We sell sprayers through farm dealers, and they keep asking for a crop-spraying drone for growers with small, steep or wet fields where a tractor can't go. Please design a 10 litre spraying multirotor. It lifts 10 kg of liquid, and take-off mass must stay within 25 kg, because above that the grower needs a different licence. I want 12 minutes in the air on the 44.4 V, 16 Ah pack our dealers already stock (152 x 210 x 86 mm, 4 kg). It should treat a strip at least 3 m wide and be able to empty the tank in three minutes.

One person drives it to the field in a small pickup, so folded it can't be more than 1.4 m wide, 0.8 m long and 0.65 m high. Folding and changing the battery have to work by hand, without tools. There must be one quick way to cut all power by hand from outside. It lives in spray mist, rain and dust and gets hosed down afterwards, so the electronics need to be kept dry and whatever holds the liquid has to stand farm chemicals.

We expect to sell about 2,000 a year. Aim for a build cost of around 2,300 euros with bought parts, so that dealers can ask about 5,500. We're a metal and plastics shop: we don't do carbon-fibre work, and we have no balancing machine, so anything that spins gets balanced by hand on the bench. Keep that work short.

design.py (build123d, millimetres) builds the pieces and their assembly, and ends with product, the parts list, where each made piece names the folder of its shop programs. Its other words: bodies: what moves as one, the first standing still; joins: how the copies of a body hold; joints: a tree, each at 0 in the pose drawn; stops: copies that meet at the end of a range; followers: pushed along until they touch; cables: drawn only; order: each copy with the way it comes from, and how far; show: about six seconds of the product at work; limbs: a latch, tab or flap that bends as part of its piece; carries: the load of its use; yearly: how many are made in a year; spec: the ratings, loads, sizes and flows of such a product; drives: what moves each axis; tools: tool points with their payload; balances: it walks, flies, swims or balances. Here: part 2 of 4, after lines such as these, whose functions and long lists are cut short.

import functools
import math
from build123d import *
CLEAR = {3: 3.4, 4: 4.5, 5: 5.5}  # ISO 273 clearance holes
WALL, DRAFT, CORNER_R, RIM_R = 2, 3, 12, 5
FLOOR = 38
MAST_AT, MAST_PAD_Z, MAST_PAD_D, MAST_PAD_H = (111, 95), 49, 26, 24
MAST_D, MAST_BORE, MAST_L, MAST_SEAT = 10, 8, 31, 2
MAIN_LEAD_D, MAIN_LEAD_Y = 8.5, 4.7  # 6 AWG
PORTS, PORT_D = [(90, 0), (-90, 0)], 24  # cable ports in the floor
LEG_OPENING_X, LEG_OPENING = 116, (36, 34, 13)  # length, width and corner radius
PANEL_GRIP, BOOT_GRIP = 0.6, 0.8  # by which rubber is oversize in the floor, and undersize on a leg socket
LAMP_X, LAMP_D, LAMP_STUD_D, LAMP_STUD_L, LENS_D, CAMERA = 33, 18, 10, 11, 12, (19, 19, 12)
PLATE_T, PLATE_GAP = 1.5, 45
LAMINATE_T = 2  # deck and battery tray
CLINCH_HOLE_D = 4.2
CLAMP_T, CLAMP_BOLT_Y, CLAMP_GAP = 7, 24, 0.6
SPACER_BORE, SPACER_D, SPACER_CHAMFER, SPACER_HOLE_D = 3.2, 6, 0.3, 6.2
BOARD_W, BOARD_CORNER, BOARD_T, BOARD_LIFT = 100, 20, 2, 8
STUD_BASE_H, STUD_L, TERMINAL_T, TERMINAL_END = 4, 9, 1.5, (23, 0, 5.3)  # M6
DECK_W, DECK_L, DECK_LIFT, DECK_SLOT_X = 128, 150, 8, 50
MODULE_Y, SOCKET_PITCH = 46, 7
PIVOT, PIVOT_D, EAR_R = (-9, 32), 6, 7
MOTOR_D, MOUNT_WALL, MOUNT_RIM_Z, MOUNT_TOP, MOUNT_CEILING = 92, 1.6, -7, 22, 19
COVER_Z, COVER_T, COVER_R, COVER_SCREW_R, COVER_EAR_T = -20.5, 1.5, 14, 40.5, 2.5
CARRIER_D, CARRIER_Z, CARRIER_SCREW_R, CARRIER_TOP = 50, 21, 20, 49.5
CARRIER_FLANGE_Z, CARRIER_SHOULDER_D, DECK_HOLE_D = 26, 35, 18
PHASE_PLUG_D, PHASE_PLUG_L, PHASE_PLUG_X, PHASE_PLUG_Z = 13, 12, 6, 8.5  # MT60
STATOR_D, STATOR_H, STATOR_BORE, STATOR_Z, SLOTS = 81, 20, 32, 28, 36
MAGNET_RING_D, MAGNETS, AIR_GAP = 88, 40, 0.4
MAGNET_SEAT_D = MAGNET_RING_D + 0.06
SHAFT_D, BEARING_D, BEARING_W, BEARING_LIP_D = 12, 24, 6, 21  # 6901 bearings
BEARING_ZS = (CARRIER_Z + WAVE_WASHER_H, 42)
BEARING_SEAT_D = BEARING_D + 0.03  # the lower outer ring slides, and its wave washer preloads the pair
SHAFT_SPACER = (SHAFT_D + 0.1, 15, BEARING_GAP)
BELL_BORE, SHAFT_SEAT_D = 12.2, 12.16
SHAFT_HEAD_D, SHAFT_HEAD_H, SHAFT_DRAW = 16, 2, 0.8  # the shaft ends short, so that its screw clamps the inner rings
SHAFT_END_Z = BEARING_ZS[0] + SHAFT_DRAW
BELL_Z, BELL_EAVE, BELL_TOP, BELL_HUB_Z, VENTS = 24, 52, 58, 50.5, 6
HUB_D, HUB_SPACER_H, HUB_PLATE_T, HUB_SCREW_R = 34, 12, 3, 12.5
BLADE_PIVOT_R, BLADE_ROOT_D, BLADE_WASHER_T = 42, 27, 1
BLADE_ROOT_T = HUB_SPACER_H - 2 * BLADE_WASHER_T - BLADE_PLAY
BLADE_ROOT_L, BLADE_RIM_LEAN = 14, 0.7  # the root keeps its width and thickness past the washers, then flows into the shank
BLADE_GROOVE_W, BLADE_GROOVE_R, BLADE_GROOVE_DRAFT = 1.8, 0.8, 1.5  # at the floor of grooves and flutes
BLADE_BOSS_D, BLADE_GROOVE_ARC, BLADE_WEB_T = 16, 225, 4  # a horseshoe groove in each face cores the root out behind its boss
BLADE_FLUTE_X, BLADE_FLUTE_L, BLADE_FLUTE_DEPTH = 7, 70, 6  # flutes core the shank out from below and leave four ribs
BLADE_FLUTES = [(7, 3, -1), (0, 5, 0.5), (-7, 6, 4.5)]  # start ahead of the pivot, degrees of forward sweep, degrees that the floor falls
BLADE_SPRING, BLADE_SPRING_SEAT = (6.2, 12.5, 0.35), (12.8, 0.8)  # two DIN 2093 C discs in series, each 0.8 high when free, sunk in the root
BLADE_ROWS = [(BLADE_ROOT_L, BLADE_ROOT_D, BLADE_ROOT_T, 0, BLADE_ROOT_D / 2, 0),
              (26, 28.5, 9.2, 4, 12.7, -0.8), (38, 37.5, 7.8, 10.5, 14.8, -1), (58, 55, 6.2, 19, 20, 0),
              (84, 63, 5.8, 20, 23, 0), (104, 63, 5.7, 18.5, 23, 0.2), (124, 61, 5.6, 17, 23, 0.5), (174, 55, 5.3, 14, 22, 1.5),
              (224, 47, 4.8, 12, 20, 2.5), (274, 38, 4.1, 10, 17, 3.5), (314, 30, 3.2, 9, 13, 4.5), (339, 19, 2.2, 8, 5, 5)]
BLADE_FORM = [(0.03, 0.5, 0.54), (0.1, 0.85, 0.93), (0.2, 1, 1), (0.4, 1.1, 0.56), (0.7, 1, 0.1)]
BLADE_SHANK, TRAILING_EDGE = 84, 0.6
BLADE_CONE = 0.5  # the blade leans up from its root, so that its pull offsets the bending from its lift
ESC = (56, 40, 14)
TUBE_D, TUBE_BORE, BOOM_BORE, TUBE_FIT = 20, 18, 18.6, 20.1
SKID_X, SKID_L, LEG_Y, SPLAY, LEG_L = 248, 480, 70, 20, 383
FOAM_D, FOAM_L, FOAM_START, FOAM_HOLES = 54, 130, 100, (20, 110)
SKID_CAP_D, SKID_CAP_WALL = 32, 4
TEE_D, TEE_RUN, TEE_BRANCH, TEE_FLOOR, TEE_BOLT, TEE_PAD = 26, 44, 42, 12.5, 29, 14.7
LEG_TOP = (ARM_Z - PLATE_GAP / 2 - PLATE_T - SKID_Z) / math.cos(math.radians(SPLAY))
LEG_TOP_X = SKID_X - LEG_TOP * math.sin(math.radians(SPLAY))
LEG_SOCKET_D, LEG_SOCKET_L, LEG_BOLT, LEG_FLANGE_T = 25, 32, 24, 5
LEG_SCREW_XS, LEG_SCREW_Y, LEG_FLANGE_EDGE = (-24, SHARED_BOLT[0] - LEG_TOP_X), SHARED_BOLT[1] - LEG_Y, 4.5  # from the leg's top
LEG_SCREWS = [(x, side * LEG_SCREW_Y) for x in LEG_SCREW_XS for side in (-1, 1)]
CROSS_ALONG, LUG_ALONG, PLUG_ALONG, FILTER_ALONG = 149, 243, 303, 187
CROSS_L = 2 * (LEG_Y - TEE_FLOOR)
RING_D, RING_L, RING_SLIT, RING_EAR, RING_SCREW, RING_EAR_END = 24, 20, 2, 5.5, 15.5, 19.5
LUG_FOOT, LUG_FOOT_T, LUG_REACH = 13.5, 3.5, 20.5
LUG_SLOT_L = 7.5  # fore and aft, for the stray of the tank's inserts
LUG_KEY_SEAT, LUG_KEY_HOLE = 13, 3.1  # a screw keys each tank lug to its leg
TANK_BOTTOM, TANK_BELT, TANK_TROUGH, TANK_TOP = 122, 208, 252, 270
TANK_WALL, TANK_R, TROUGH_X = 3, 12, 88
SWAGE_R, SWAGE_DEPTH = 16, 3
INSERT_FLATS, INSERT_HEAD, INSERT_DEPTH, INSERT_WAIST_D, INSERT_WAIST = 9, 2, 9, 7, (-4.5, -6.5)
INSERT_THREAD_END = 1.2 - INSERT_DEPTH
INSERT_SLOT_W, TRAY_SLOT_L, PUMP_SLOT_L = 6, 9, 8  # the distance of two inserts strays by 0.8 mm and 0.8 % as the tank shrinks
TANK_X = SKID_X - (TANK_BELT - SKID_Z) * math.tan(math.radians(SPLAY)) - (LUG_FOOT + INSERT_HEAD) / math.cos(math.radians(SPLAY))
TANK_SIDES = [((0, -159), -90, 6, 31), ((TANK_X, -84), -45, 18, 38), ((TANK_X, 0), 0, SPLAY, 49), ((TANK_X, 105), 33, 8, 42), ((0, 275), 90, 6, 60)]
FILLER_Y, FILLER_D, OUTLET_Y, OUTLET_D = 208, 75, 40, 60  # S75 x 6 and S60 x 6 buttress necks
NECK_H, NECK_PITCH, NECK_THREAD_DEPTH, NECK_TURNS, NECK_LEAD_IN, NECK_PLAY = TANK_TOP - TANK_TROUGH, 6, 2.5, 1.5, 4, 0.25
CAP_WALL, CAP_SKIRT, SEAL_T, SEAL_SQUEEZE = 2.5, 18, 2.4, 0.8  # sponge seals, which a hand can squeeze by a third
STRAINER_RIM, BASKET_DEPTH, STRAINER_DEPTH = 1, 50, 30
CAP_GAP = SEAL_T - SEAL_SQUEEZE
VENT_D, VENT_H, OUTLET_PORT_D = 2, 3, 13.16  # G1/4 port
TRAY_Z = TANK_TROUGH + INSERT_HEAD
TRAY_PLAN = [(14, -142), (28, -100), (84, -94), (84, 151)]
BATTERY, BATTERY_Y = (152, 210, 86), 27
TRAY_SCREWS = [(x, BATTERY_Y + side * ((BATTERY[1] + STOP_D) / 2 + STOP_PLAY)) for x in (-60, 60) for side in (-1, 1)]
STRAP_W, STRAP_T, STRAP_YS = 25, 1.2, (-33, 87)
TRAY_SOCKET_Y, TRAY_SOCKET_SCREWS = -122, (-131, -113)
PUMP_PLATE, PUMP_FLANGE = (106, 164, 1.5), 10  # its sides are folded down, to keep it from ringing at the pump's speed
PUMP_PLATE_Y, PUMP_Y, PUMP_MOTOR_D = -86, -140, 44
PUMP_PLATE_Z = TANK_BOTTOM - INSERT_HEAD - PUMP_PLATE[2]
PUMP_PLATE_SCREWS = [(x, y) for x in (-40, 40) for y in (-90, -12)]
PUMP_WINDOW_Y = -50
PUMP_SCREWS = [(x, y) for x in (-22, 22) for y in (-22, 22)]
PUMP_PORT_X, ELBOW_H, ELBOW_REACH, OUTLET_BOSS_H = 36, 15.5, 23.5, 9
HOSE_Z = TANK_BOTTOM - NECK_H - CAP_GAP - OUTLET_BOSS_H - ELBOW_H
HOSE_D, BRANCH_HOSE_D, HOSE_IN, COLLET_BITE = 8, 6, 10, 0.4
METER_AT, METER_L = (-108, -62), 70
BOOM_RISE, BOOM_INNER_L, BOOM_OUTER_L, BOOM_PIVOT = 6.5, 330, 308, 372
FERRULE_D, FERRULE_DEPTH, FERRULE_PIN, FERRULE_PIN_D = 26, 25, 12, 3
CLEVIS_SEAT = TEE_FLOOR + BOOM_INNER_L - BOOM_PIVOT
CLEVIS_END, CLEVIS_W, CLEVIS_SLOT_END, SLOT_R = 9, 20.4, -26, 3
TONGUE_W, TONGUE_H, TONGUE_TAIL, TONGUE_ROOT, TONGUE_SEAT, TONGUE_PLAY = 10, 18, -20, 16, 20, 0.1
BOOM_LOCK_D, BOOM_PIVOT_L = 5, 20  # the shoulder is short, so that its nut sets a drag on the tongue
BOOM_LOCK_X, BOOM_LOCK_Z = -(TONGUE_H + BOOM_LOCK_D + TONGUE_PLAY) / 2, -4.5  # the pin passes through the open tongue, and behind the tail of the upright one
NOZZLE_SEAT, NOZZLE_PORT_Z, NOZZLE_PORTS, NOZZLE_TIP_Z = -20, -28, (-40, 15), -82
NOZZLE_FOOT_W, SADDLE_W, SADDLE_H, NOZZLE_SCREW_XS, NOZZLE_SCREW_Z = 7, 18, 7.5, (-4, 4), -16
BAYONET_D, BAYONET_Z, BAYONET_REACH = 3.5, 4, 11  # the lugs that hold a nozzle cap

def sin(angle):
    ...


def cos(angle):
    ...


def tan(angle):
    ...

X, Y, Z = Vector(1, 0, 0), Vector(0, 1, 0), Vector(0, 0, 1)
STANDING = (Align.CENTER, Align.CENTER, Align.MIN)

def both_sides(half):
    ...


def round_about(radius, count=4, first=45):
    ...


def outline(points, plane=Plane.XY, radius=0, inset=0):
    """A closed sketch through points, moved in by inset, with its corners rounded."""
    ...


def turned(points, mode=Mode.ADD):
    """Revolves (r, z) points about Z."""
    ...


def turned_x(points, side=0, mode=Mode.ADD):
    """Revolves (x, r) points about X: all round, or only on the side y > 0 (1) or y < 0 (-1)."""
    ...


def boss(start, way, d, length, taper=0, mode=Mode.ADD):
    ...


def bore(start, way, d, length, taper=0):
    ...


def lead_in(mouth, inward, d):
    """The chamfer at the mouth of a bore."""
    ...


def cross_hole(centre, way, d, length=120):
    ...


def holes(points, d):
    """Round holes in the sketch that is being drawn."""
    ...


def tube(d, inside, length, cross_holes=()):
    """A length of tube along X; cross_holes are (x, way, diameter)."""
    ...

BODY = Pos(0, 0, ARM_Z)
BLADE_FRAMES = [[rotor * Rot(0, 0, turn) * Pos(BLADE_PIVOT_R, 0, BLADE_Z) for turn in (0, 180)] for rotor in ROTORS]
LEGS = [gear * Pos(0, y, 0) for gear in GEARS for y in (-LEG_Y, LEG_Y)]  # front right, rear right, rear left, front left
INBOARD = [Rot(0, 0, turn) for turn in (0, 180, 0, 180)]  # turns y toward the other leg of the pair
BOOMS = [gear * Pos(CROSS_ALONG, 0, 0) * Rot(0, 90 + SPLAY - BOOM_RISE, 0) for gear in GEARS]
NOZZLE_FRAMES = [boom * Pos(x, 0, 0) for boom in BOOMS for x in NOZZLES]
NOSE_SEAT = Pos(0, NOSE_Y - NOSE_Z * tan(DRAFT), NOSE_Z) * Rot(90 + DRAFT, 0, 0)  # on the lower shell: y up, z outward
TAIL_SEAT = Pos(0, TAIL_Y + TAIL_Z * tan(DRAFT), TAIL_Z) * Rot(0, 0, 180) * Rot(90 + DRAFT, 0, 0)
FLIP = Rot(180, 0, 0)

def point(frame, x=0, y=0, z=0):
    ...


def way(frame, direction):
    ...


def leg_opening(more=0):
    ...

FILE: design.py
def make_stator_carrier():
    seat, lip, r = STATOR_BORE / 2 - 0.02, BEARING_ZS[1] + BEARING_W, CARRIER_D / 2
    with BuildPart() as carrier:
        turned([(BEARING_D / 2 + 0.4, CARRIER_Z), (r - 0.3, CARRIER_Z), (r, CARRIER_Z + 0.3), (r, CARRIER_FLANGE_Z),
                (CARRIER_SHOULDER_D / 2, CARRIER_FLANGE_Z), (CARRIER_SHOULDER_D / 2, STATOR_Z), (seat, STATOR_Z),
                (seat, CARRIER_TOP - 0.8), (seat - 0.8, CARRIER_TOP), (BEARING_LIP_D / 2, CARRIER_TOP), (BEARING_LIP_D / 2, lip),
                (BEARING_SEAT_D / 2, lip), (BEARING_SEAT_D / 2, CARRIER_Z + 0.4)])
        for x, y in round_about(CARRIER_SCREW_R):
            cross_hole((x, y, STATOR_Z), Z, 3, 20)
    return carrier.part


def make_ring(inside, outside, height):
    """Spacers, washers, flat seals and bearing rings."""
    with BuildPart() as ring:
        with BuildSketch():
            Circle(outside / 2)
            Circle(inside / 2, mode=Mode.SUBTRACT)
        extrude(amount=height)
    return ring.part


def make_shaft_spacer():
    return make_ring(*SHAFT_SPACER)


SHAFT_TAP, SHAFT_STEP_Z = 11, BEARING_ZS[1] + BEARING_W + 0.2


def make_rotor_shaft():
    r, step = SHAFT_D / 2, SHAFT_STEP_Z
    with BuildPart() as shaft:
        turned([(0, SHAFT_END_Z), (r - 0.5, SHAFT_END_Z), (r, SHAFT_END_Z + 0.5), (r, step), (SHAFT_SEAT_D / 2, step), (SHAFT_SEAT_D / 2, BELL_TOP),
                (SHAFT_HEAD_D / 2 - 0.02, BELL_TOP), (SHAFT_HEAD_D / 2 - 0.02, BELL_TOP + SHAFT_HEAD_H), (0, BELL_TOP + SHAFT_HEAD_H)])
        bore((0, 0, SHAFT_END_Z), Z, 5, SHAFT_TAP)
        bore((0, 0, SHAFT_END_Z), Z, 4.2, SHAFT_TAP + 2.5)
    return shaft.part


def bell_vents():
    with BuildSketch(Plane.XY.offset(BELL_EAVE - 3)) as vents:
        with PolarLocations(0, VENTS):
            add(outline([(22, -6), (37, -13), (39, 0), (37, 13), (22, 6)], radius=3))
    return vents.sketch


def bell_room(stock=0):
    """The underside of the bell; as cast it has stock and draft on the seats."""
    seat, shoulder, nose = MAGNET_SEAT_D / 2, STATOR_Z + STATOR_H, BEARING_ZS[1] + BEARING_W
    with BuildSketch(Plane.XZ) as room:
        add(outline([(0, BELL_Z), (seat - stock, BELL_Z), (seat - 2.5 * stock, shoulder - stock), (seat - 1.6 + 0.6 * stock, shoulder - stock),
                     (seat - 3, BELL_EAVE - 1.7), (HUB_D / 2 + 1, BELL_TOP - 2.5), (HUB_D / 2 - 0.5, BELL_HUB_Z), (9, BELL_HUB_Z),
                     (7.6, nose), (7.4, nose - stock), (0, nose - stock)]))
        fillet([corner for corner in room.vertices() if corner.Y > nose + 1], 1)
    return room.sketch


def make_rotor_bell(machined=True):
    r, stock = MOTOR_D / 2, 0 if machined else 0.4
    with BuildPart() as bell:
        turned([(0, BELL_Z), (r + 0.2, BELL_Z), (r - 0.3, BELL_EAVE - 1), (r - 1.6, BELL_EAVE + 0.3), (HUB_D / 2 + 2, BELL_TOP),
                (HUB_D / 2 + 1, BELL_TOP + stock), (0, BELL_TOP + stock)])
        revolve(bell_room(stock), Axis.Z, mode=Mode.SUBTRACT)
        extrude(bell_vents(), 11, taper=4, mode=Mode.SUBTRACT)
        if machined:
            cross_hole((0, 0, BELL_TOP), Z, BELL_BORE)
            lead_in((0, 0, BELL_Z), Z, MAGNET_SEAT_D)
            for x, y in round_about(HUB_SCREW_R):
                cross_hole((x, y, BELL_TOP), Z, 3, 16)
        else:
            bore((0, 0, BELL_TOP + 1), -Z, SHAFT_D - 2, 12, taper=-3)
    return bell.part


def make_hub_spacer():
    with BuildPart() as spacer:
        with BuildSketch():
            Circle(HUB_D / 2)
            Circle(SHAFT_HEAD_D / 2, mode=Mode.SUBTRACT)
            holes(round_about(HUB_SCREW_R), CLEAR[3])
        extrude(amount=HUB_SPACER_H)
    return spacer.part


HUB_PLATE_PLAN = [(BLADE_PIVOT_R + 11, -10), (BLADE_PIVOT_R + 11, 10), (0, 19), (-BLADE_PIVOT_R - 11, 10), (-BLADE_PIVOT_R - 11, -10), (0, -19)]
HUB_PLATE_R = 10


def make_hub_plate():
    with BuildPart() as plate:
        with BuildSketch():
            add(outline(HUB_PLATE_PLAN, radius=HUB_PLATE_R))
            Circle(SHAFT_HEAD_D / 2, mode=Mode.SUBTRACT)
            holes(round_about(HUB_SCREW_R), CLEAR[3])
            holes(round_about(BLADE_PIVOT_R, 2, 0), PIVOT_D + 0.02)
        extrude(amount=HUB_PLATE_T)
    return plate.part


def blade_plane(row, hand):
    """x runs along the chord from the leading edge, y toward the upper surface."""
    x, chord, thickness, pitch, lead, rise = row
    aft = Vector(0, -hand * cos(pitch), -sin(pitch))
    return Plane(Vector(x, 0, rise + (x - BLADE_ROOT_L) * tan(BLADE_CONE)) - aft * lead, x_dir=aft, z_dir=-hand * X)


def aerofoil(row, hand):
    """The skin is divided where the corners of the root run into it."""
    chord, t = row[1:3]
    camber = min(row[3] / 8, 1) * 0.22
    blend = min(row[0] / BLADE_SHANK, 1)
    form = [(s, TRAILING_EDGE + (t - TRAILING_EDGE) * (root + blend * (outer - root))) for s, root, outer in BLADE_FORM]
    upper, lower = ([(s * chord, h * (camber + side / 2)) for s, h in form] for side in (1, -1))
    with BuildLine():
        skin = Spline((chord, TRAILING_EDGE / 2), *upper[::-1], (0, 0), *lower, (chord, -TRAILING_EDGE / 2))
        land = Line(skin @ 1, skin @ 0)
    seams = [0, *map(skin.param_at_point, (upper[-1], upper[1], upper[0], lower[0], lower[1], lower[-1])), 1]
    return blade_plane(row, hand) * Face(Wire([*map(skin.trim, seams, seams[1:]), land]))


def blade_groove(path):
    """A drafted groove with a rounded floor along path, open toward -z."""
    with BuildPart() as groove:
        with BuildSketch():
            SlotArc(path, BLADE_GROOVE_W)
        extrude(amount=BLADE_ROOT_T, dir=-Z, taper=-BLADE_GROOVE_DRAFT)
        fillet(groove.edges().group_by(Axis.Z)[-1], BLADE_GROOVE_R)
    return groove.part


def blade_flutes(hand):
    """They lie along the blade, and run out in the underside as the shank thins."""
    flute = blade_groove(Edge.make_line((0, 0), (BLADE_FLUTE_L, 0)))
    return [Pos(BLADE_FLUTE_X, hand * y, BLADE_FLUTE_DEPTH - BLADE_ROOT_T / 2) * Rot(0, 0, hand * sweep) * Rot(0, fall, 0) * flute
            for y, sweep, fall in BLADE_FLUTES]


@functools.cache
def make_blade_ccw():
    r, h = BLADE_ROOT_D / 2, BLADE_ROOT_T / 2
    rim = [(r - BLADE_RIM_LEAN, -h), (r, -TRAILING_EDGE / 2), (r, TRAILING_EDGE / 2), (r - BLADE_RIM_LEAN, h)]
    root = outline(both_sides(rim), Plane.YZ.offset(BLADE_ROOT_L))
    with BuildLine():
        round_boss = CenterArc((0, 0), (BLADE_BOSS_D + BLADE_GROOVE_W) / 2, 180 - BLADE_GROOVE_ARC / 2, BLADE_GROOVE_ARC)
    with BuildPart() as blade:
        loft([root, *[aerofoil(row, 1) for row in BLADE_ROWS[1:]]])
        extrude(root, BLADE_ROOT_L, dir=-X)
        revolve(outline([(0, -h), *rim, (0, h)], Plane.YZ), Axis.Z, 180)
        with Locations(*[face * Pos(0, 0, -BLADE_WEB_T / 2) for face in (Pos(), FLIP)]):
            add(blade_groove(round_boss), mode=Mode.SUBTRACT)
        add(blade_flutes(1), mode=Mode.SUBTRACT)
        split(bisect_by=Plane.YZ.offset(0.4 - r))  # flat for the gate
        cross_hole((0, 0, 0), Z, PIVOT_D + 0.2)
        bore((0, 0, h), -Z, *BLADE_SPRING_SEAT)
    return blade.part


def make_blade_cw():
    with BuildPart() as blade:
        add(make_blade_ccw())
        mirror(about=Plane.XZ, mode=Mode.REPLACE)
    return blade.part


# ================================================================ landing gear and boom
LEG_HOLES = [(TEE_BOLT - TEE_FLOOR, Z, CLEAR[3]), (CROSS_ALONG - TEE_FLOOR, Z, CLEAR[3]), (LUG_ALONG - TEE_FLOOR, Y, LUG_KEY_HOLE),
             (LEG_TOP - LEG_BOLT - TEE_FLOOR, Y, CLEAR[3])]
SKID_HOLES = [(SKID_L / 2 + y, Z, CLEAR[3]) for y in (-LEG_Y, LEG_Y)]
CROSS_HOLES = [(x, Z, CLEAR[3]) for x in (TEE_BOLT - TEE_FLOOR, CROSS_L - TEE_BOLT + TEE_FLOOR)] + [
    (CROSS_L / 2, Vector(0, -sin(90 + SPLAY - BOOM_RISE), cos(90 + SPLAY - BOOM_RISE)), CLEAR[3])]
INNER_BOOM_HOLES = [(TEE_BOLT - TEE_FLOOR, Z, CLEAR[3]), (BOOM_INNER_L - FERRULE_PIN, Y, FERRULE_PIN_D)]
OUTER_BOOM_HOLES = [(FERRULE_PIN, Y, FERRULE_PIN_D)]


def make_leg():
    return tube(TUBE_D, TUBE_BORE, LEG_L, LEG_HOLES)


def make_skid():
    return tube(TUBE_D, TUBE_BORE, SKID_L, SKID_HOLES)


def make_cross_tube():
    return tube(TUBE_D, TUBE_BORE, CROSS_L, CROSS_HOLES)


def make_inner_boom():
    return tube(TUBE_D, BOOM_BORE, BOOM_INNER_L, INNER_BOOM_HOLES)


def make_outer_boom():
    return tube(TUBE_D, BOOM_BORE, BOOM_OUTER_L, OUTER_BOOM_HOLES)


LEG_FLANGE = Rot(0, SPLAY, 0)  # the bottom plate's underside, seen from the socket: z up the leg, x outward
LEG_SEAT = TEE_FLOOR + LEG_L - LEG_TOP


def socket_barrel(inset=0):
    with BuildPart() as barrel:
        boss((0, 0, -LEG_SOCKET_L), Z, LEG_SOCKET_D - 2 * inset, LEG_SOCKET_L + 6, taper=-0.8)
        with BuildSketch(Plane.XY.offset(-LEG_SOCKET_L)):  # seats for the cross bolt
            RectangleRounded(8 - 2 * inset, 2 * (TEE_PAD - inset) - 0.3, 1)
        extrude(amount=LEG_SOCKET_L + 3, taper=-0.8)
    return barrel.part


BOOT_WAY = Pos(LEG_TOP_X - LEG_OPENING_X, 0, FLOOR - PLATE_GAP / 2 - PLATE_T) * Rot(0, -SPLAY, 0)  # the socket, seen from its boot


def make_leg_boot():
    """Buttons into the floor from below, and is stretched round the leg's socket."""
    with BuildPart() as boot:
        extrude(leg_opening(2), -1.2)
        extrude(leg_opening(PANEL_GRIP / 2), WALL)
        extrude(Pos(0, 0, WALL) * leg_opening(0.8), 1.2, taper=40)
        add(BOOT_WAY * socket_barrel(BOOT_GRIP), mode=Mode.SUBTRACT)
    return boot.part


def make_leg_socket(machined=True):
    with BuildPart() as socket:
        inner, outer = (LEG_SCREW_XS[0] - LEG_FLANGE_EDGE - 1) * cos(SPLAY), (LEG_SCREW_XS[1] + LEG_FLANGE_EDGE) * cos(SPLAY)
        half = LEG_SCREW_Y + LEG_FLANGE_EDGE
        extrude(outline([(inner, -half), (outer, -half), (outer, half), (inner, half)], Plane(Z * 13, x_dir=X, z_dir=-Z), 4), 26, taper=1)
        split(bisect_by=Plane(LEG_FLANGE).offset(-LEG_FLANGE_T), keep=Keep.TOP)
        add(socket_barrel())
        split(bisect_by=Plane(LEG_FLANGE), keep=Keep.BOTTOM)
        bore((0, 0, LEG_SEAT - 0.3), -Z, TUBE_D - 1.8, LEG_SOCKET_L, taper=-1.7)
        bore((0, 0, LEG_SEAT - 1), Z, TUBE_BORE - 2, LEG_SOCKET_L, taper=2)
        if machined:
            bore((0, 0, LEG_SEAT), -Z, TUBE_FIT, LEG_SOCKET_L)
            lead_in((0, 0, -LEG_SOCKET_L), Z, TUBE_FIT)
            cross_hole((0, 0, -LEG_BOLT), Y, CLEAR[3])
            for x, y in LEG_SCREWS:
                cross_hole(point(LEG_FLANGE, x, y), way(LEG_FLANGE, Z), 3, 2 * LEG_FLANGE_T + 2)
    return socket.part


def tee_branch_room():
    """The branch's seat, but for the cross wall that its tube stands on."""
    foot = TEE_FLOOR - TUBE_D / 2 * tan(1)
    with BuildPart() as room:
        boss((0, 1, 0), Y, TUBE_D, 2 * TEE_BRANCH)
        extrude(outline([(TUBE_D / 2 + 0.4, 0), (foot, 0), (2 * TEE_FLOOR - foot, TUBE_D), (TUBE_D / 2, TUBE_D)], Plane.YZ), TEE_D, both=True, mode=Mode.SUBTRACT)
    return room.part


def make_tee():
    """Half of a split tee, its run along X and its branch along Y; a pair stands CLAMP_GAP apart, so that its bolts squeeze both tubes."""
    r, end = TEE_D / 2, TEE_RUN / 2
    with BuildPart() as tee:
        turned_x([(-end - 0.5, 0), (-end, r - 0.6), (0, r + 0.3), (end, r - 0.6), (end + 0.5, 0)])
        revolve(outline([(0, 0), (r - 0.3, 0), (r - 0.3, TEE_BRANCH), (0, TEE_BRANCH + 0.5)]), Axis.Y)
        with BuildSketch():
            with Locations((0, 0), (0, TEE_BOLT)):
                Circle(5)
        extrude(amount=TEE_PAD, taper=3)
        split(bisect_by=Plane.XY.offset(CLAMP_GAP / 2))
        cross_hole((0, 0, 0), X, TUBE_D)
        add(tee_branch_room(), mode=Mode.SUBTRACT)
        for y in (0, TEE_BOLT):
            cross_hole((0, y, 0), Z, CLEAR[3])
    return tee.part


def make_skid_sleeve():
    with BuildPart() as sleeve:
        boss((0, 0, 0), X, FOAM_D, FOAM_L)
        fillet(sleeve.edges().filter_by(GeomType.CIRCLE), 10)
        cross_hole((0, 0, 0), X, TUBE_D, 2 * FOAM_L)
        for x in FOAM_HOLES:
            bore((x, 0, 0), Z, 6, FOAM_D, taper=-2)
    return sleeve.part


def make_skid_cap():
    depth = SKID_L / 2 - FOAM_START - FOAM_L
    with BuildPart() as cap:
        boss((0, 0, -depth), Z, SKID_CAP_D, depth + SKID_CAP_WALL, taper=6)
        fillet(cap.edges().sort_by(Axis.Z)[-1], 4)
        bore((0, 0, 0), -Z, TUBE_D - 1, depth)  # stretched over the tube
    return cap.part


def ring_section(foot):
    """A ring with its pinch ears toward -y and a foot toward +y, as extruded."""
    with BuildSketch() as section:
        Circle(RING_D / 2)
        add(outline(both_sides([(RING_EAR, 0), (RING_EAR, -RING_EAR_END)]), radius=1.5))
        add(outline(foot, radius=1.5))
        Circle(TUBE_FIT / 2, mode=Mode.SUBTRACT)
    return section.sketch


def pinch_slit():
    for side in (Z, -Z):
        lead_in(side * RING_L / 2, -side, TUBE_FIT)
    extrude(outline(both_sides([(RING_SLIT / 2, 0), (RING_SLIT / 2, -RING_D)])), RING_L, both=True, mode=Mode.SUBTRACT)
    bore((0, -RING_SCREW, 0), -X, CLEAR[3], RING_EAR)
    bore((0, -RING_SCREW, 0), X, 3, RING_EAR)


LUG_FOOT_PLAN = [(-LUG_KEY_SEAT, -4.5), (0, -4.5), (LUG_REACH - 8, LUG_FOOT - LUG_FOOT_T), (LUG_REACH + 6, LUG_FOOT - LUG_FOOT_T),
                 (LUG_REACH + 6, LUG_FOOT), (-3, LUG_FOOT), (-8, 4.5), (-LUG_KEY_SEAT, 4.5)]
NOZZLE_FOOT_PLAN = both_sides([(NOZZLE_FOOT_W / 2, 5), (NOZZLE_FOOT_W / 2, -NOZZLE_SEAT)])


def make_leg_lug():
    with BuildPart() as lug:
        extrude(ring_section(LUG_FOOT_PLAN), RING_L / 2, both=True)
        pinch_slit()
        with BuildSketch(Plane((LUG_REACH, LUG_FOOT, 0), x_dir=X, z_dir=-Y)):
            SlotOverall(LUG_SLOT_L, CLEAR[5])
        extrude(amount=LUG_FOOT_T, mode=Mode.SUBTRACT)
        bore((0, 0, 0), -X, 3, LUG_KEY_SEAT)
    return lug.part


def make_nozzle_clamp():
    with BuildPart() as clamp:
        extrude(ring_section(NOZZLE_FOOT_PLAN), RING_L / 2, both=True)
        pinch_slit()
        for x in NOZZLE_SCREW_XS:
            cross_hole((0, -NOZZLE_SCREW_Z, x), X, 3)
    return clamp.part


def ferrule(seat, direction):
    """The blind bore that a boom tube is bonded and pinned in, with its lead-in."""
    mouth = seat + direction * FERRULE_DEPTH
    turned_x([(seat, 0), (seat, TUBE_FIT / 2), (mouth - direction * 0.5, TUBE_FIT / 2), (mouth, TUBE_FIT / 2 + 0.5), (mouth, 0)], mode=Mode.SUBTRACT)
    cross_hole((seat + direction * FERRULE_PIN, 0, 0), Y, FERRULE_PIN_D)


def make_boom_clevis():
    """The bridge over the slot stops the tongue's tail when the boom is open, and its back when it stands upright."""
    r, slot = FERRULE_D / 2, TONGUE_W + TONGUE_PLAY
    with BuildPart() as clevis:
        turned_x([(CLEVIS_SEAT - FERRULE_DEPTH, 0), (CLEVIS_SEAT - FERRULE_DEPTH, r), (CLEVIS_END - 3, r), (CLEVIS_END, r - 3), (CLEVIS_END, 0)])
        ferrule(CLEVIS_SEAT, -1)
        for start, top in ((CLEVIS_SLOT_END, TONGUE_H / 2), (-TONGUE_H / 2, r)):
            with BuildSketch(Plane.XY.offset(top)):
                with Locations((start, 0)):
                    RectangleRounded(50, slot, SLOT_R, align=(Align.MIN, Align.CENTER))
            extrude(amount=-FERRULE_D, mode=Mode.SUBTRACT)
        with BuildSketch():  # flats for the heads of the pins
            with Locations(*[(CLEVIS_SLOT_END, side * (CLEVIS_W / 2 + 5)) for side in (-1, 1)]):
                RectangleRounded(50, 10, SLOT_R, align=(Align.MIN, Align.CENTER))
        extrude(amount=r, both=True, mode=Mode.SUBTRACT)
        cross_hole((0, 0, 0), Y, PIVOT_D + 0.02)
        cross_hole((BOOM_LOCK_X, 0, BOOM_LOCK_Z), Y, BOOM_LOCK_D + 0.1)
    return clevis.part


def tongue_section():
    with BuildSketch() as section:
        RectangleRounded(TONGUE_W, TONGUE_H, SLOT_R + 0.2)
    return section.sketch


def make_boom_tongue():
    with BuildPart() as tongue:
        boss((TONGUE_ROOT, 0, 0), X, FERRULE_D, TONGUE_SEAT + FERRULE_DEPTH - TONGUE_ROOT)
        extrude(Plane.YZ.offset(TONGUE_TAIL) * tongue_section(), TONGUE_ROOT - TONGUE_TAIL)
        ferrule(TONGUE_SEAT, 1)
        cross_hole((0, 0, 0), Y, PIVOT_D + 0.06)
        cross_hole((BOOM_LOCK_X, 0, BOOM_LOCK_Z), Y, BOOM_LOCK_D + 0.1)
    return tongue.part

# ================================================================ tank
LUGS = [leg * Pos(LUG_ALONG, 0, 0) * Rot(0, 0, turn) * Location(Plane.YZ) for leg, turn in zip(LEGS, (0, 0, 180, 180))]  # feet aft, evenly about the load
ON_FOOT = Pos(LUG_REACH, LUG_FOOT, 0) * Rot(90, 0, 0)  # under a lug's foot at its screw; z toward the screw's head
INSERTS = [*[lug * ON_FOOT * Pos(0, 0, -INSERT_HEAD) for lug in LUGS], *[Pos(x, y, TANK_TROUGH) for x, y in TRAY_SCREWS],
           *[Pos(x, y, TANK_BOTTOM) * FLIP for x, y in PUMP_PLATE_SCREWS],
           *[Pos(x, TANK_SIDES[0][0][1], TANK_BELT) * Rot(90 - TANK_SIDES[0][2], 0, 0) * Pos(0, 17) for x in (-20, 20)]]
NECKS = [(Pos(0, FILLER_Y, TANK_TROUGH + NECK_H), FILLER_D), (Pos(0, OUTLET_Y, TANK_BOTTOM - NECK_H) * FLIP, OUTLET_D)]


@functools.cache
def tank_skin(inset=0):
    with BuildPart() as skin:
        with Locations((0, 0, TANK_BOTTOM)):
            Box(400, 700, TANK_TOP - TANK_BOTTOM, align=STANDING)
        for (x, y), facing, above, below in TANK_SIDES:
            for side in (1, -1) if x else (1,):
                for lean in (above, -below):
                    normal = (side * cos(facing) * cos(lean), sin(facing) * cos(lean), sin(lean))
                    split(bisect_by=Plane((side * x, y, TANK_BELT), z_dir=normal), keep=Keep.BOTTOM)
        trough = both_sides([(TROUGH_X, TANK_TROUGH), (TROUGH_X + 30, TANK_TROUGH + 30)])
        extrude(outline(trough, Plane.XZ), 400, both=True, mode=Mode.SUBTRACT)
        fillet(skin.edges(), TANK_R)
        if inset:
            offset(amount=-inset)
        flank, z = TANK_SIDES[2][3], (TANK_BOTTOM + TANK_BELT) / 2
        for side in (1, -1):  # a swage stiffens each flank
            on_flank = Vector(side * (TANK_X - (TANK_BELT - z) * tan(flank)), 0, z)
            cross_hole(on_flank + Vector(side * cos(flank), 0, -sin(flank)) * (SWAGE_R - SWAGE_DEPTH), Y, 2 * (SWAGE_R + inset), 600)
    return skin.part


def buttress_thread(d, turns, play=0):
    """The right-hand ridge of a neck with its mouth at z = 0, in half turns; the steep flank faces away from the mouth."""
    root, crest = d / 2 - NECK_THREAD_DEPTH - 0.5, d / 2 + play
    with BuildPart() as ridge:
        with BuildLine():
            helix = Helix(NECK_PITCH, NECK_PITCH / 2, root)
        sweep(outline([(root, -1.3 - play / 10), (crest, -0.8 - play / 10), (crest, 0.8 + play), (root, 2.3 + play)], Plane.XZ), helix, is_frenet=True)
    return [Pos(0, 0, -NECK_LEAD_IN - k * NECK_PITCH / 2) * Rot(0, 0, 45 - 180 * k) * ridge.part for k in range(1, int(2 * turns) + 1)]


@functools.cache
def tank_outside():
    """As it leaves the mould, with its necks still closed."""
    with BuildPart() as tank:
        add(tank_skin())
        for mouth, d in NECKS:
            boss(mouth.position, -way(mouth, Z), d - 2 * NECK_THREAD_DEPTH, NECK_H)
            for ridge in buttress_thread(d, NECK_TURNS):
                add(mouth * ridge)
    return tank.part


def make_tank():
    """The wall closes over every insert, so that only the necks pierce it."""
    with BuildPart() as cover:
        hexagon(INSERT_FLATS + 2 * TANK_WALL, -1, 1 - INSERT_DEPTH - TANK_WALL)
        fillet([edge for edge in cover.edges() if edge.center().Z < -2], TANK_WALL)
    with BuildPart() as tank:
        add(tank_outside())
        add(tank_skin(TANK_WALL), mode=Mode.SUBTRACT)
        for mouth, d in NECKS:
            bore(mouth.position, -way(mouth, Z), neck_bore(d), NECK_H + 2 * TANK_WALL)
            bore(point(mouth, z=-NECK_H - TANK_WALL), way(mouth, Z), neck_bore(d) + 4, TANK_WALL, taper=45)
            bore(mouth.position, -way(mouth, Z), neck_bore(d) + 2 * STRAINER_RIM, STRAINER_RIM)
        with Locations(*INSERTS):
            add(cover.part)
            add(make_tank_insert(tapped=False), mode=Mode.SUBTRACT)
    return tank.part


def neck_bore(d):
    return d - 2 * (NECK_THREAD_DEPTH + TANK_WALL)


def insert_slots(points, length):
    """Slots for screws into the tank, in the sketch that is being drawn; they point to their middle, the way that the tank shrinks."""
    middle_x, middle_y = (sum(values) / len(points) for values in zip(*points))
    for x, y in points:
        with Locations((x, y)):
            SlotOverall(length, INSERT_SLOT_W, rotation=math.degrees(math.atan2(y - middle_y, x - middle_x)), mode=Mode.SUBTRACT)


def make_battery_tray():
    with BuildPart() as tray:
        with BuildSketch():
            add(outline(both_sides(TRAY_PLAN), radius=8))
            with Locations(*[(side * (BATTERY[0] / 2 + 1), y) for side in (-1, 1) for y in STRAP_YS]):
                SlotOverall(STRAP_W + 7, 5, rotation=90, mode=Mode.SUBTRACT)
            for side in (-1, 1):  # cooling slots
                with Locations((side * 32, BATTERY_Y)), GridLocations(0, 24, 1, 7):
                    SlotOverall(52, 7, rotation=side * 30, mode=Mode.SUBTRACT)
            insert_slots(TRAY_SCREWS, TRAY_SLOT_L)
            holes([(0, y) for y in TRAY_SOCKET_SCREWS], CLEAR[3])
        extrude(amount=LAMINATE_T)
    return tray.part


def pump_plate_blank(width):
    with BuildSketch() as blank:
        with Locations((0, PUMP_PLATE_Y)):
            Rectangle(width, PUMP_PLATE[1])
        holes([(0, PUMP_Y), (0, PUMP_WINDOW_Y)], PUMP_MOTOR_D + 3)
        holes([(x, PUMP_Y + y) for x, y in PUMP_SCREWS], CLEAR[3])
        insert_slots(PUMP_PLATE_SCREWS, PUMP_SLOT_L)
    return blank.sketch


def make_pump_plate():
    width, length, t = PUMP_PLATE
    with BuildPart() as plate:
        with BuildSketch(Plane.XZ.offset(-PUMP_PLATE_Y)) as channel:
            add(outline(both_sides([(width / 2, t), (width / 2, t - PUMP_FLANGE), (width / 2 - t, t - PUMP_FLANGE), (width / 2 - t, 0)])))
            fillet(channel.vertices().group_by(Axis.Y)[1], t)
            fillet(channel.vertices().group_by(Axis.Y)[-1], 2 * t)
        extrude(amount=length / 2, both=True)
        extrude(pump_plate_blank(width + 2), PUMP_FLANGE, both=True, mode=Mode.INTERSECT)
    return plate.part


# ================================================================ bought parts
CAP_HEAD = {3: (5.5, 2.5), 4: (7, 3), 5: (8.5, 4)}  # ISO 4762: head, key
BUTTON_HEAD = {3: (5.7, 1.65, 2), 5: (9.5, 2.75, 3)}  # ISO 7380: head, height, key
LOCKNUT = {3: (5.5, 2.4, 4), 5: (8, 4.7, 6.2)}  # ISO 10511: across flats, hexagon, height


def hexagon(flats, z, height, mode=Mode.ADD):
    extrude(outline(round_about(flats / 2 / cos(30), 6, 0), Plane.XY.offset(z)), height, mode=mode)


def block(size, at=(0, 0, 0), radius=2, mode=Mode.ADD):
    with BuildSketch(Plane(at)) as sketch:
        RectangleRounded(size[0], size[1], radius)
    extrude(sketch.sketch, size[2], mode=mode)


def make_cap_screw(d, length):
    head, key = CAP_HEAD[d]
    with BuildPart() as screw:
        turned([(0, -length), (d / 2, -length), (d / 2, 0), (head / 2, 0), (head / 2, d), (0, d)])
        hexagon(key, d, -0.55 * d, Mode.SUBTRACT)
    return screw.part


def make_button_screw(d, length):
    head, height, key = BUTTON_HEAD[d]
    with BuildPart() as screw:
        turned([(0, -length), (d / 2, -length), (d / 2, 0), (head / 2, 0), (0.46 * head, 0.4 * height), (0.24 * head, height), (0, height)])
        hexagon(key, height, -0.6 * height, Mode.SUBTRACT)
    return screw.part


def make_tapping_screw():
    with BuildPart() as screw:
        turned([(0, -9.5), (0.3, -9.5), (1.45, -7.2), (1.45, 0), (2.75, 0), (2.75, 1.4), (1.8, 2.4), (0, 2.4)])
    return screw.part


def make_shoulder_screw(length, head=4.5, stud=9.5):
    """A 6 mm shoulder on M5, with the head and stud of ISO 7379 unless given; the shoulder ends at z = 0."""
    with BuildPart() as screw:
        turned([(0, -stud), (2.5, -stud), (2.5, 0), (2.99, 0), (2.99, length), (5, length), (5, length + head), (0, length + head)])
        hexagon(3, length + head, -2.4, Mode.SUBTRACT)
    return screw.part


def make_wave_washer(inside, outside, sheet, height):
    wave = (height - sheet) / 2
    rims = [Edge.make_spline([(d / 2 * cos(a), d / 2 * sin(a), wave + wave * cos(3 * a)) for a in range(0, 360, 10)], periodic=True) for d in (inside, outside)]
    with BuildPart() as washer:
        extrude(Face.make_surface_from_curves(*rims), sheet, dir=Z)
    return washer.part


def make_disc_spring(inside, outside, sheet, height):
    with BuildPart() as disc:
        turned([(outside / 2, 0), (outside / 2, sheet), (inside / 2, height), (inside / 2, height - sheet)])
    return disc.part


def make_spacer():
    with BuildPart() as spacer:
        Cylinder(SPACER_D / 2, PLATE_GAP, align=STANDING)
        chamfer(spacer.edges().filter_by(GeomType.CIRCLE), SPACER_CHAMFER)
        cross_hole((0, 0, 0), Z, SPACER_BORE)
    return spacer.part


def make_locknut(d):
    flats, lower, height = LOCKNUT[d]
    with BuildPart() as nut:
        hexagon(flats, 0, lower)
        boss((0, 0, lower), Z, 0.92 * flats, height - lower)
        cross_hole((0, 0, 0), Z, d)
    return nut.part


def make_clinch_nut():
    with BuildPart() as nut:
        turned([(1.5, -0.9), (CLINCH_HOLE_D / 2, -0.9), (CLINCH_HOLE_D / 2, 0), (3.15, 0), (3.15, 1.5), (1.5, 1.5)])
    return nut.part


def make_hexagon_nut(d, flats, height):
    """Thin nuts, and standoffs tapped right through."""
    with BuildPart() as nut:
        hexagon(flats, 0, height)
        cross_hole((0, 0, 0), Z, d)
    return nut.part


def make_grooved_pin(d, length):
    """Its three swaged ridges stand 0.25 over the hole; it is drawn as driven."""
    with BuildPart() as pin:
        Cylinder(d / 2 + 0.02, length, align=STANDING)
        chamfer(pin.edges().filter_by(GeomType.CIRCLE), 0.3)
    return pin.part


def make_tank_insert(tapped=True):
    """A blind insert for moulding in: its hexagon takes the screw's torque and its waist the pull. The wall's face is z = 0."""
    r, (top, bottom) = INSERT_WAIST_D / 2, INSERT_WAIST
    with BuildPart() as insert:
        hexagon(INSERT_FLATS, -INSERT_DEPTH, INSERT_DEPTH + INSERT_HEAD)
        turned([(r, top), (2 * r, top), (2 * r, bottom), (r, bottom)], Mode.SUBTRACT)
        if tapped:
            bore((0, 0, INSERT_THREAD_END), Z, 5, INSERT_DEPTH + INSERT_HEAD)
    return insert.part


def screw_cap(d, ribs):
    """A ribbed cap for a buttress neck; its seal bears on z = 0."""
    inside, outside = d / 2 - NECK_THREAD_DEPTH + NECK_PLAY, d / 2 + CAP_WALL
    turned([(0, 0), (inside, 0), (inside, 1 - CAP_SKIRT), (inside + 1, -CAP_SKIRT), (outside, -CAP_SKIRT), (outside, CAP_WALL - 1.5),
            (outside - 1.5, CAP_WALL), (0, CAP_WALL)])
    for groove in buttress_thread(d, CAP_SKIRT // NECK_PITCH + 0.5, NECK_PLAY):
        add(Pos(0, 0, NECK_PITCH / 4 - CAP_GAP) * Rot(0, 0, 90) * groove, mode=Mode.SUBTRACT)
    with BuildSketch(Plane.XY.offset(-CAP_SKIRT)) as grips:
        with PolarLocations(outside, ribs, 90):
            Circle(1.5)
    extrude(grips.sketch, CAP_SKIRT)


def make_filler_cap():
    """The breather valve sits in the boss between its spokes."""
    with BuildPart() as cap:
        screw_cap(FILLER_D, 16)
        boss((0, 0, CAP_WALL), Z, 24, VENT_H, taper=10)
        with BuildSketch(Plane.XY.offset(CAP_WALL)):
            with PolarLocations(FILLER_D / 3, 8):
                SlotOverall(20, 2.5)
        extrude(amount=1)
        cross_hole((0, 0, 0), Z, VENT_D)
    return cap.part


def make_outlet_cap():
    with BuildPart() as cap:
        screw_cap(OUTLET_D, 12)
        boss((0, 0, 0), Z, 21, OUTLET_BOSS_H, taper=2)
        cross_hole((0, 0, 0), Z, OUTLET_PORT_D)
    return cap.part


def make_strainer(d, depth):
    r, rim = neck_bore(d) / 2 - 1, neck_bore(d) / 2 + STRAINER_RIM - 0.2
    with BuildPart() as strainer:
        turned([(0, -depth), (r - 4, -depth), (r, -STRAINER_RIM), (rim, -STRAINER_RIM), (rim, 0), (r - 1, 0), (r - 5, 1 - depth), (0, 1 - depth)])
        with BuildSketch(Plane.XY.offset(-depth)):
            with PolarLocations(r * 0.7, 8):
                Rectangle(r * 0.6, 6)
        extrude(amount=depth - 6, mode=Mode.SUBTRACT)
    return strainer.part


def make_cap_seal(d):
    return make_ring(neck_bore(d) - 2, d - 2 * NECK_THREAD_DEPTH + 1, SEAL_T)


def make_grommet(d, panel, wall):
    """Its tapered lip is pushed through the panel; the flange takes the cables' pull."""
    r, flange = d / 2, d / 2 + 1.25 * wall
    with BuildPart() as grommet:
        turned([(r - wall, -wall), (r - 0.3, -wall), (r + wall / 2, 0), (r, 0), (r, panel), (flange, panel), (flange, panel + wall), (r - wall, panel + wall)])
    return grommet.part


def make_sealing_grommet(leads):
    """Closed but for a tight hole round each lead."""
    with BuildPart() as grommet:
        add(make_grommet(PORT_D + 2 * PANEL_GRIP, WALL, 2))
        with BuildSketch():
            Circle(PORT_D / 2 - 1)
            for y, d in leads:
                holes([(0, y)], d)
        extrude(amount=WALL + 2)
    return grommet.part


def make_plug(d, length, head_d, head_h, passage=0):
    """Headed plugs and sleeves."""
    with BuildPart() as plug:
        turned([(passage / 2, -length), (d / 2, -length), (d / 2, 0), (head_d / 2, 0), (head_d / 2 - 0.8, head_h), (passage / 2, head_h)])
    return plug.part


def make_lamp():
    with BuildPart() as lamp:
        turned([(0, -LAMP_STUD_L), (LAMP_STUD_D / 2, -LAMP_STUD_L), (LAMP_STUD_D / 2, 0), (LAMP_D / 2, 0), (LAMP_D / 2, 4), (0, 4)])
        fillet(lamp.edges().sort_by(Axis.Z)[-1], 3)
    return lamp.part


def make_usb_port():
    with BuildPart() as port:
        add(make_plug(LAMP_STUD_D, LAMP_STUD_L, 14, 2))
        block((8.4, 2.6, -6), (0, 0, 2), 1.2, Mode.SUBTRACT)
    return port.part


def make_camera():
    with BuildPart() as camera:
        block(CAMERA, (0, 0, -CAMERA[2]))
        turned([(0, 0), (LENS_D / 2, 0), (LENS_D / 2, 6), (LENS_D / 2 - 1.5, 6), (3, 4.5), (0, 4.5)])
    return camera.part


def make_status_lamp():
    with BuildPart() as lamp:
        Cylinder(9, 2, align=STANDING)
        block((5, 5, 4), radius=0.5)
    return lamp.part


def make_antenna():
    """The mast ends at z = 0."""
    with BuildPart() as antenna:
        turned([(0, 1), (29, 1), (31, 5), (30, 9), (16, 13), (0, 13)])
        fillet([edge for edge in antenna.edges().filter_by(GeomType.CIRCLE)], 2.5)
        boss((0, 0, 1), -Z, 14, 9, taper=6)
        bore((0, 0, 0), -Z, MAST_D + 0.1, 9)
    return antenna.part


def make_module(size, sockets):
    """A cased board with keyed sockets in both ends."""
    with BuildPart() as module:
        block(size, radius=4)
        chamfer(module.edges().group_by(Axis.Z)[-1], 1)
        with Locations((0, 0, size[2] / 2)), GridLocations(size[0], SOCKET_PITCH, 2, sockets):
            Box(6, 5.5, 4.5, mode=Mode.SUBTRACT)
    return module.part


XT90, XT30 = (21, 10, 16), (10.2, 5.2, 9)  # width, thickness and height of the socket
QS8 = (36, 17, 20)
PLUG_GRIP, BIG_PLUG_GRIP = 0.6, 1  # of the socket's height


def keyed_outline(size, inset=0):
    """The square end, at +x, is plus; the bevelled one is minus."""
    w, t = size[0] / 2, size[1] / 2
    return outline([(w, -t), (t * 0.6 - w, -t), (-w, -t * 0.4), (-w, t * 0.4), (t * 0.6 - w, t), (w, t)], inset=inset)


def make_power_socket(size):
    with BuildPart() as socket:
        extrude(keyed_outline(size), size[2])
        extrude(Pos(0, 0, size[2]) * keyed_outline(size, 0.8), -size[2] / 3, mode=Mode.SUBTRACT)
    return socket.part


def make_power_plug(size):
    with BuildPart() as plug:
        extrude(Pos(0, 0, size[2]) * keyed_outline(size), size[2] * (BIG_PLUG_GRIP if size == QS8 else PLUG_GRIP))
        extrude(Pos(0, 0, size[2]) * keyed_outline(size, 0.78), 0.3 - size[2] / 3)
    return plug.part


def make_feed_stud():
    with BuildPart() as stud:
        turned([(0, -BOARD_T), (3.15, -BOARD_T), (3.15, 0), (6, 0), (6, STUD_BASE_H), (3, STUD_BASE_H), (3, STUD_BASE_H + STUD_L), (0, STUD_BASE_H + STUD_L)])
    return stud.part


def make_terminal_cap():
    """Stretched over the nut."""
    with BuildPart() as cap:
        turned([(5.5, 0), (7, 0), (6.5, STUD_L), (0, STUD_L), (0, STUD_L - 1), (5.5, STUD_L - 1)])
    return cap.part


def phase_outline(inset=0):
    return outline(round_about(PHASE_PLUG_D - 3.5, 3, 90), Plane.YZ, 3.5 - inset, inset)


def make_phase_socket():
    """Its mouth is at x = 0; its foot is potted into the speed controller."""
    with BuildPart() as socket:
        extrude(phase_outline(), PHASE_PLUG_L)
        block((8, 8, ESC_Z + ESC[2] - PHASE_PLUG_Z), (PHASE_PLUG_L - 4, 0, 0), 1)
        extrude(phase_outline(0.8), 4, mode=Mode.SUBTRACT)
    return socket.part


def make_phase_plug():
    with BuildPart() as plug:
        extrude(phase_outline(), -PHASE_PLUG_L)
        extrude(phase_outline(0.78), 3.7)
    return plug.part


def make_ring_terminal():
    with BuildPart() as terminal:
        with BuildSketch():
            with Locations((4, 0)):
                SlotCenterToCenter(8, 13)
            Circle(3.2, mode=Mode.SUBTRACT)
        extrude(amount=TERMINAL_T)
        boss(TERMINAL_END, -X, MAIN_LEAD_D + 1.5, 14)
    return terminal.part


def make_lead_tie(leads):
    """Drawn tight round a bundle just inside its grommet, which its head can't pass."""
    width, thickness = 2 * leads[-1][0] + leads[-1][1], leads[-1][1]
    with BuildPart() as tie:
        with BuildSketch():
            SlotOverall(width + 2.6, thickness + 2.6, rotation=90)
            with Locations((0, width / 2 + 3.3)):
                Rectangle(6, 6)
            SlotOverall(width, thickness, rotation=90, mode=Mode.SUBTRACT)
        extrude(amount=4.8)
    return tie.part


def make_tray_socket():
    with BuildPart() as socket:
        add(make_power_socket(QS8))
        for y in TRAY_SOCKET_SCREWS:
            bore((y - TRAY_SOCKET_Y, 0, 0), Z, 3, 8)
    return socket.part


MAIN_SOCKET_SCREW = 6


def make_main_socket():
    with BuildPart() as socket:
        add(make_power_socket(QS8))
        bore((0, QS8[1] / 2, MAIN_SOCKET_SCREW), -Y, 5, 11)
    return socket.part


def make_speed_controller():
    with BuildPart() as controller:
        block(ESC, radius=8)
        for y in (-13, 13):  # bus capacitors
            boss((-22, y, ESC[2] + 3), X, 12.5, 26)
    return controller.part


COIL_END = 2.2


def make_stator():
    r = STATOR_D / 2
    with BuildPart() as stator:
        with BuildSketch(Plane.XY.offset(STATOR_Z)):
            Circle(r)
            Circle(STATOR_BORE / 2, mode=Mode.SUBTRACT)
            with PolarLocations(r, SLOTS):
                Rectangle(4, 1.8, mode=Mode.SUBTRACT)
        extrude(amount=STATOR_H)
        turned([(28, STATOR_Z - COIL_END), (r - 3, STATOR_Z - COIL_END), (r - 3, STATOR_Z + STATOR_H + COIL_END), (28, STATOR_Z + STATOR_H + COIL_END)])
    return stator.part


def make_magnet_ring():
    with BuildPart() as ring:
        with BuildSketch(Plane.XY.offset(STATOR_Z)):
            Circle(MAGNET_RING_D / 2)
            Circle(STATOR_D / 2 + AIR_GAP, mode=Mode.SUBTRACT)
            with PolarLocations(STATOR_D / 2 + AIR_GAP, MAGNETS):
                Rectangle(3.4, 1, mode=Mode.SUBTRACT)
        extrude(amount=STATOR_H)
    return ring.part


def make_battery():
    with BuildPart() as battery:
        Box(*BATTERY, align=STANDING)
        fillet(battery.edges(), 5)
    return battery.part


def make_strap():
    loop = both_sides([(BATTERY[0] / 2, -LAMINATE_T), (BATTERY[0] / 2, BATTERY[2])])
    with BuildPart() as strap:
        with BuildSketch(Plane.XZ) as section:
            add(outline(loop))
            fillet(section.vertices().group_by(Axis.Y)[-1], 5)
            inside = section.face()
            offset(amount=STRAP_T)
            add(inside, mode=Mode.SUBTRACT)
        extrude(amount=STRAP_W / 2, both=True)
    return strap.part


def push_in(mouth, inward, hose_d, length):
    """A push-in port: a boss whose collet bites the hose."""
    boss(mouth, inward, hose_d + 6, length)
    bore(mouth, inward, hose_d - COLLET_BITE, HOSE_IN)


def make_pump_body():
    """Hangs under the pump plate at z = 0; its wound stator stands up through the plate."""
    port_z = HOSE_Z - PUMP_PLATE_Z
    with BuildPart() as pump:
        block((54, 54, -7), radius=5)
        boss((0, 0, -7), -Z, 44, 22)
        block((50, 50, -30), (0, 0, -28), 10)
        boss((0, 0, -58), -Z, 38, 12, taper=15)
        boss((0, 0, port_z), -Y, 16, 31)  # the bypass valve, which returns to the inlet, and its setting screw
        boss((0, 0, port_z), -Y, 6, 34)
        for x, y in round_about(26):  # the head's screws
            boss((x, y, -58), -Z, 6, 2.4, taper=15)
        turned([(0, 0), (17, 0), (17, 12), (3, 12), (3, 14.9), (0, 14.9)])
        for side in (X, -X):
            push_in(side * PUMP_PORT_X + Z * port_z, -side, HOSE_D, 12)
        cross_hole((0, 0, port_z), X, HOSE_D - 2.5)
        for x, y in PUMP_SCREWS:
            bore((x, y, 0), -Z, 3, 7)
    return pump.part


def make_pump_rotor():
    r = PUMP_MOTOR_D / 2
    with BuildPart() as rotor:
        turned([(17.2, 1), (r, 1), (r, 15), (r - 3, 18), (0, 18), (0, 15), (17.2, 15)])
    return rotor.part


def make_outlet_elbow():
    with BuildPart() as elbow:
        boss((0, 0, 0), -Z, OUTLET_PORT_D, 7)
        hexagon(16, 0, 5.5)
        boss((0, 0, 5.5), Z, 15, ELBOW_H + 2.5)
        push_in((ELBOW_REACH, 0, ELBOW_H), -X, HOSE_D, ELBOW_REACH)
        bore((0, 0, -7), Z, 6, ELBOW_H + 10)
        bore((0, 0, ELBOW_H), X, HOSE_D - 2.5, ELBOW_REACH)
    return elbow.part


def hose_along(path, d):
    with BuildPart() as hose:
        with BuildSketch(Plane(path @ 0, z_dir=path % 0)):
            Circle(d / 2)
            Circle(HOSE_BORES[d] / 2, mode=Mode.SUBTRACT)
        sweep(path=path)
    return hose.part


def make_hose(corners):
    return hose_along(FilletPolyline(*corners, radius=32), HOSE_D)


def make_draped_hose(stations, d):
    """From the mouth of one push-in port to that of the next, through (point, heading) stations."""
    (start, out), (end, inward) = stations[0], stations[-1]
    bends = [Edge.make_bezier(a, a + u * (b - a).length * 0.38, b - v * (b - a).length * 0.38, b) for (a, u), (b, v) in zip(stations, stations[1:])]
    return hose_along(Wire([Edge.make_line(start - out * HOSE_IN, start), *bends, Edge.make_line(end, end + inward * HOSE_IN)]), d)


HOSE_BORES = {HOSE_D: 5.5, BRANCH_HOSE_D: 4}
SUCTION_RUN = [(ELBOW_REACH - HOSE_IN, OUTLET_Y), (72, OUTLET_Y), (72, PUMP_Y), (PUMP_PORT_X - HOSE_IN, PUMP_Y)]
DELIVERY_RUN = [(HOSE_IN - PUMP_PORT_X, PUMP_Y), (METER_AT[0], PUMP_Y), (METER_AT[0], METER_AT[1] - METER_L / 2 + HOSE_IN)]


def make_flow_meter():
    with BuildPart() as meter:
        block((32, 36, 24), (0, 0, -10), 9)
        for side in (Y, -Y):
            push_in(side * METER_L / 2, -side, HOSE_D, 20)
        cross_hole((0, 0, 0), Y, HOSE_D - 2.5)
    return meter.part


FILTER_Z, FILTER_OUTLETS, FILTER_INLET = -23, [(-8, 34), (8, 34)], -52


def make_line_filter():
    """Screwed to a lug at z = 0; y runs down the leg."""
    with BuildPart() as strainer:
        boss((0, -20, FILTER_Z), Y, 34, 42)
        fillet(strainer.edges().sort_by(Axis.Y)[0], 6)
        boss((0, 0, 0), -Z, 14, 10)
        bore((0, 0, 0), -Z, 5, 10)
        push_in((0, 0, FILTER_INLET), Z, HOSE_D, 16)
        for x, y in FILTER_OUTLETS:
            push_in((x, y, FILTER_Z), -Y, BRANCH_HOSE_D, 13)
            bore((x, y, FILTER_Z), -Y, 4, 20)
        bore((0, -16, FILTER_Z), Y, 22, 34)
        bore((0, 0, FILTER_INLET), Z, HOSE_D - 2.5, 22)
    return strainer.part


def make_nozzle_body():
    """A saddle for the clamp's foot, a hose tee, a stem with its strainer, and the drip valve that leans inboard."""
    valve_root, valve_way = Vector(0, 0, -50), Vector(-cos(20), 0, -sin(20))
    with BuildPart() as body:
        boss((0, 0, NOZZLE_SEAT), -Z, 16, NOZZLE_SEAT - NOZZLE_TIP_Z)
        block((SADDLE_W, SADDLE_W, 2 * SADDLE_H), (0, 0, NOZZLE_SEAT - SADDLE_H))
        block((2 * SADDLE_W, NOZZLE_FOOT_W + 0.1, SADDLE_H), (0, -0.05, NOZZLE_SEAT), mode=Mode.SUBTRACT)
        for x in NOZZLE_SCREW_XS:
            bore((x, 0, NOZZLE_SCREW_Z), Y, CLEAR[3], SADDLE_W)
        for x in NOZZLE_PORTS:
            push_in((x, 0, NOZZLE_PORT_Z), X if x < 0 else -X, BRANCH_HOSE_D, abs(x))
        boss((0, -BAYONET_REACH, NOZZLE_TIP_Z + BAYONET_Z), Y, BAYONET_D, 2 * BAYONET_REACH)
        boss(valve_root, valve_way, 14, 26)
        boss(valve_root + valve_way * 24, valve_way, 24, 16, taper=5)
        cross_hole((0, 0, NOZZLE_PORT_Z), X, 4)
        bore((0, 0, NOZZLE_PORT_Z), -Z, 3.5, 60)
    return body.part


def make_nozzle_cap():
    with BuildPart() as cap:
        turned([(8, 8), (12, 8), (12, -6), (7, -9), (5, -14), (1, -14), (1, 0), (8, 0)])
        with GridLocations(27, 0, 2, 1):
            Box(7, 4, 11)
        cross_hole((0, 0, BAYONET_Z), Y, BAYONET_D)  # the bayonet's seats without their ramps
    return cap.part


def make_hose_tie():
    """Round a boom tube along Z, and the hose that lies on it toward +x."""
    with BuildPart() as tie:
        with BuildSketch() as loop:
            r, hose, spread = TUBE_D / 2, BRANCH_HOSE_D / 2, math.degrees(math.acos((TUBE_D - BRANCH_HOSE_D) / (TUBE_D + BRANCH_HOSE_D)))
            with BuildLine():
                back, front = CenterArc((0, 0), r, spread, 360 - 2 * spread), CenterArc((r + hose, 0), hose, -spread, 2 * spread)
                Line(back @ 1, front @ 0)
                Line(front @ 1, back @ 0)
            inside = make_face()
            offset(loop.sketch, 1)
            with Locations((r + 2 * hose + 2, 0)):
                Rectangle(3.5, 4.5)
            add(inside, mode=Mode.SUBTRACT)
        extrude(amount=1.8, both=True)
    return tie.part


def make_boom_lock_pin():
    """The head bears on z = 0; the ring hangs toward -y."""  # its sprung ball beyond the far cheek is left off
    r = BOOM_LOCK_D / 2
    with BuildPart() as pin:
        turned([(0, -26), (r - 0.8, -26), (r, -25), (r, 0), (3.8, 0), (3.8, 9), (0, 9)])
        with Locations((0, -11, 6.5)):
            Torus(11, 1)
    return pin.part


# ================================================================ where the copies stand
def each(frames, *places):
    return [frame * place for frame in frames for place in places]


def at(points, z, turn=Rot(0, 0, 0)):
    return [Pos(x, y, z) * turn for x, y in points]


def up(z):
    return Pos(0, 0, z)


GAP_Z = PLATE_GAP / 2
PLATE_Z = GAP_Z + PLATE_T
BOARD_Z = BOARD_LIFT - GAP_Z
BOARD_TOP = BOARD_Z + BOARD_T
DECK_TOP = PLATE_Z + DECK_LIFT + LAMINATE_T
ESC_Z = COVER_Z + COVER_T
TRAY_TOP = TRAY_Z + LAMINATE_T
NOSE, TAIL = BODY * NOSE_SEAT, BODY * TAIL_SEAT
LAMPS = [(LAMP_X, 0), (-LAMP_X, 0)]
MASTS = [BODY * Pos(side * MAST_AT[0], MAST_AT[1], MAST_PAD_Z) for side in (1, -1)]
BLADES = [blade for pair in BLADE_FRAMES for blade in pair]
SKID_TEES = each(LEGS, Rot(0, 0, -90))
CROSS_TEES = [leg * Pos(CROSS_ALONG, 0, 0) * inboard for leg, inboard in zip(LEGS, INBOARD)]
TEES = [*SKID_TEES, *CROSS_TEES, *each(BOOMS, FLIP * Rot(0, 0, -90))]
LEG_SOCKETS = each(LEGS, Pos(LEG_TOP, 0, 0) * Rot(0, 90, 0))
LEG_BOLTS = [leg * Pos(LEG_TOP - LEG_BOLT, 0, 0) * inboard * Rot(90, 0, 0) for leg, inboard in zip(LEGS, INBOARD)]
OUTBOARD = Location(Plane((0, 0, 0), x_dir=-Z, z_dir=-X))
PLUG_LUG, FILTER_LUG = LEGS[0] * Pos(PLUG_ALONG, 0, 0) * OUTBOARD, LEGS[2] * Pos(FILTER_ALONG, 0, 0) * OUTBOARD
ALL_LUGS = [*LUGS, PLUG_LUG, FILTER_LUG]
NOZZLE_CLAMPS = each(NOZZLE_FRAMES, Location(Plane((0, 0, 0), x_dir=-Y, z_dir=X)))
FILTER = FILTER_LUG * ON_FOOT
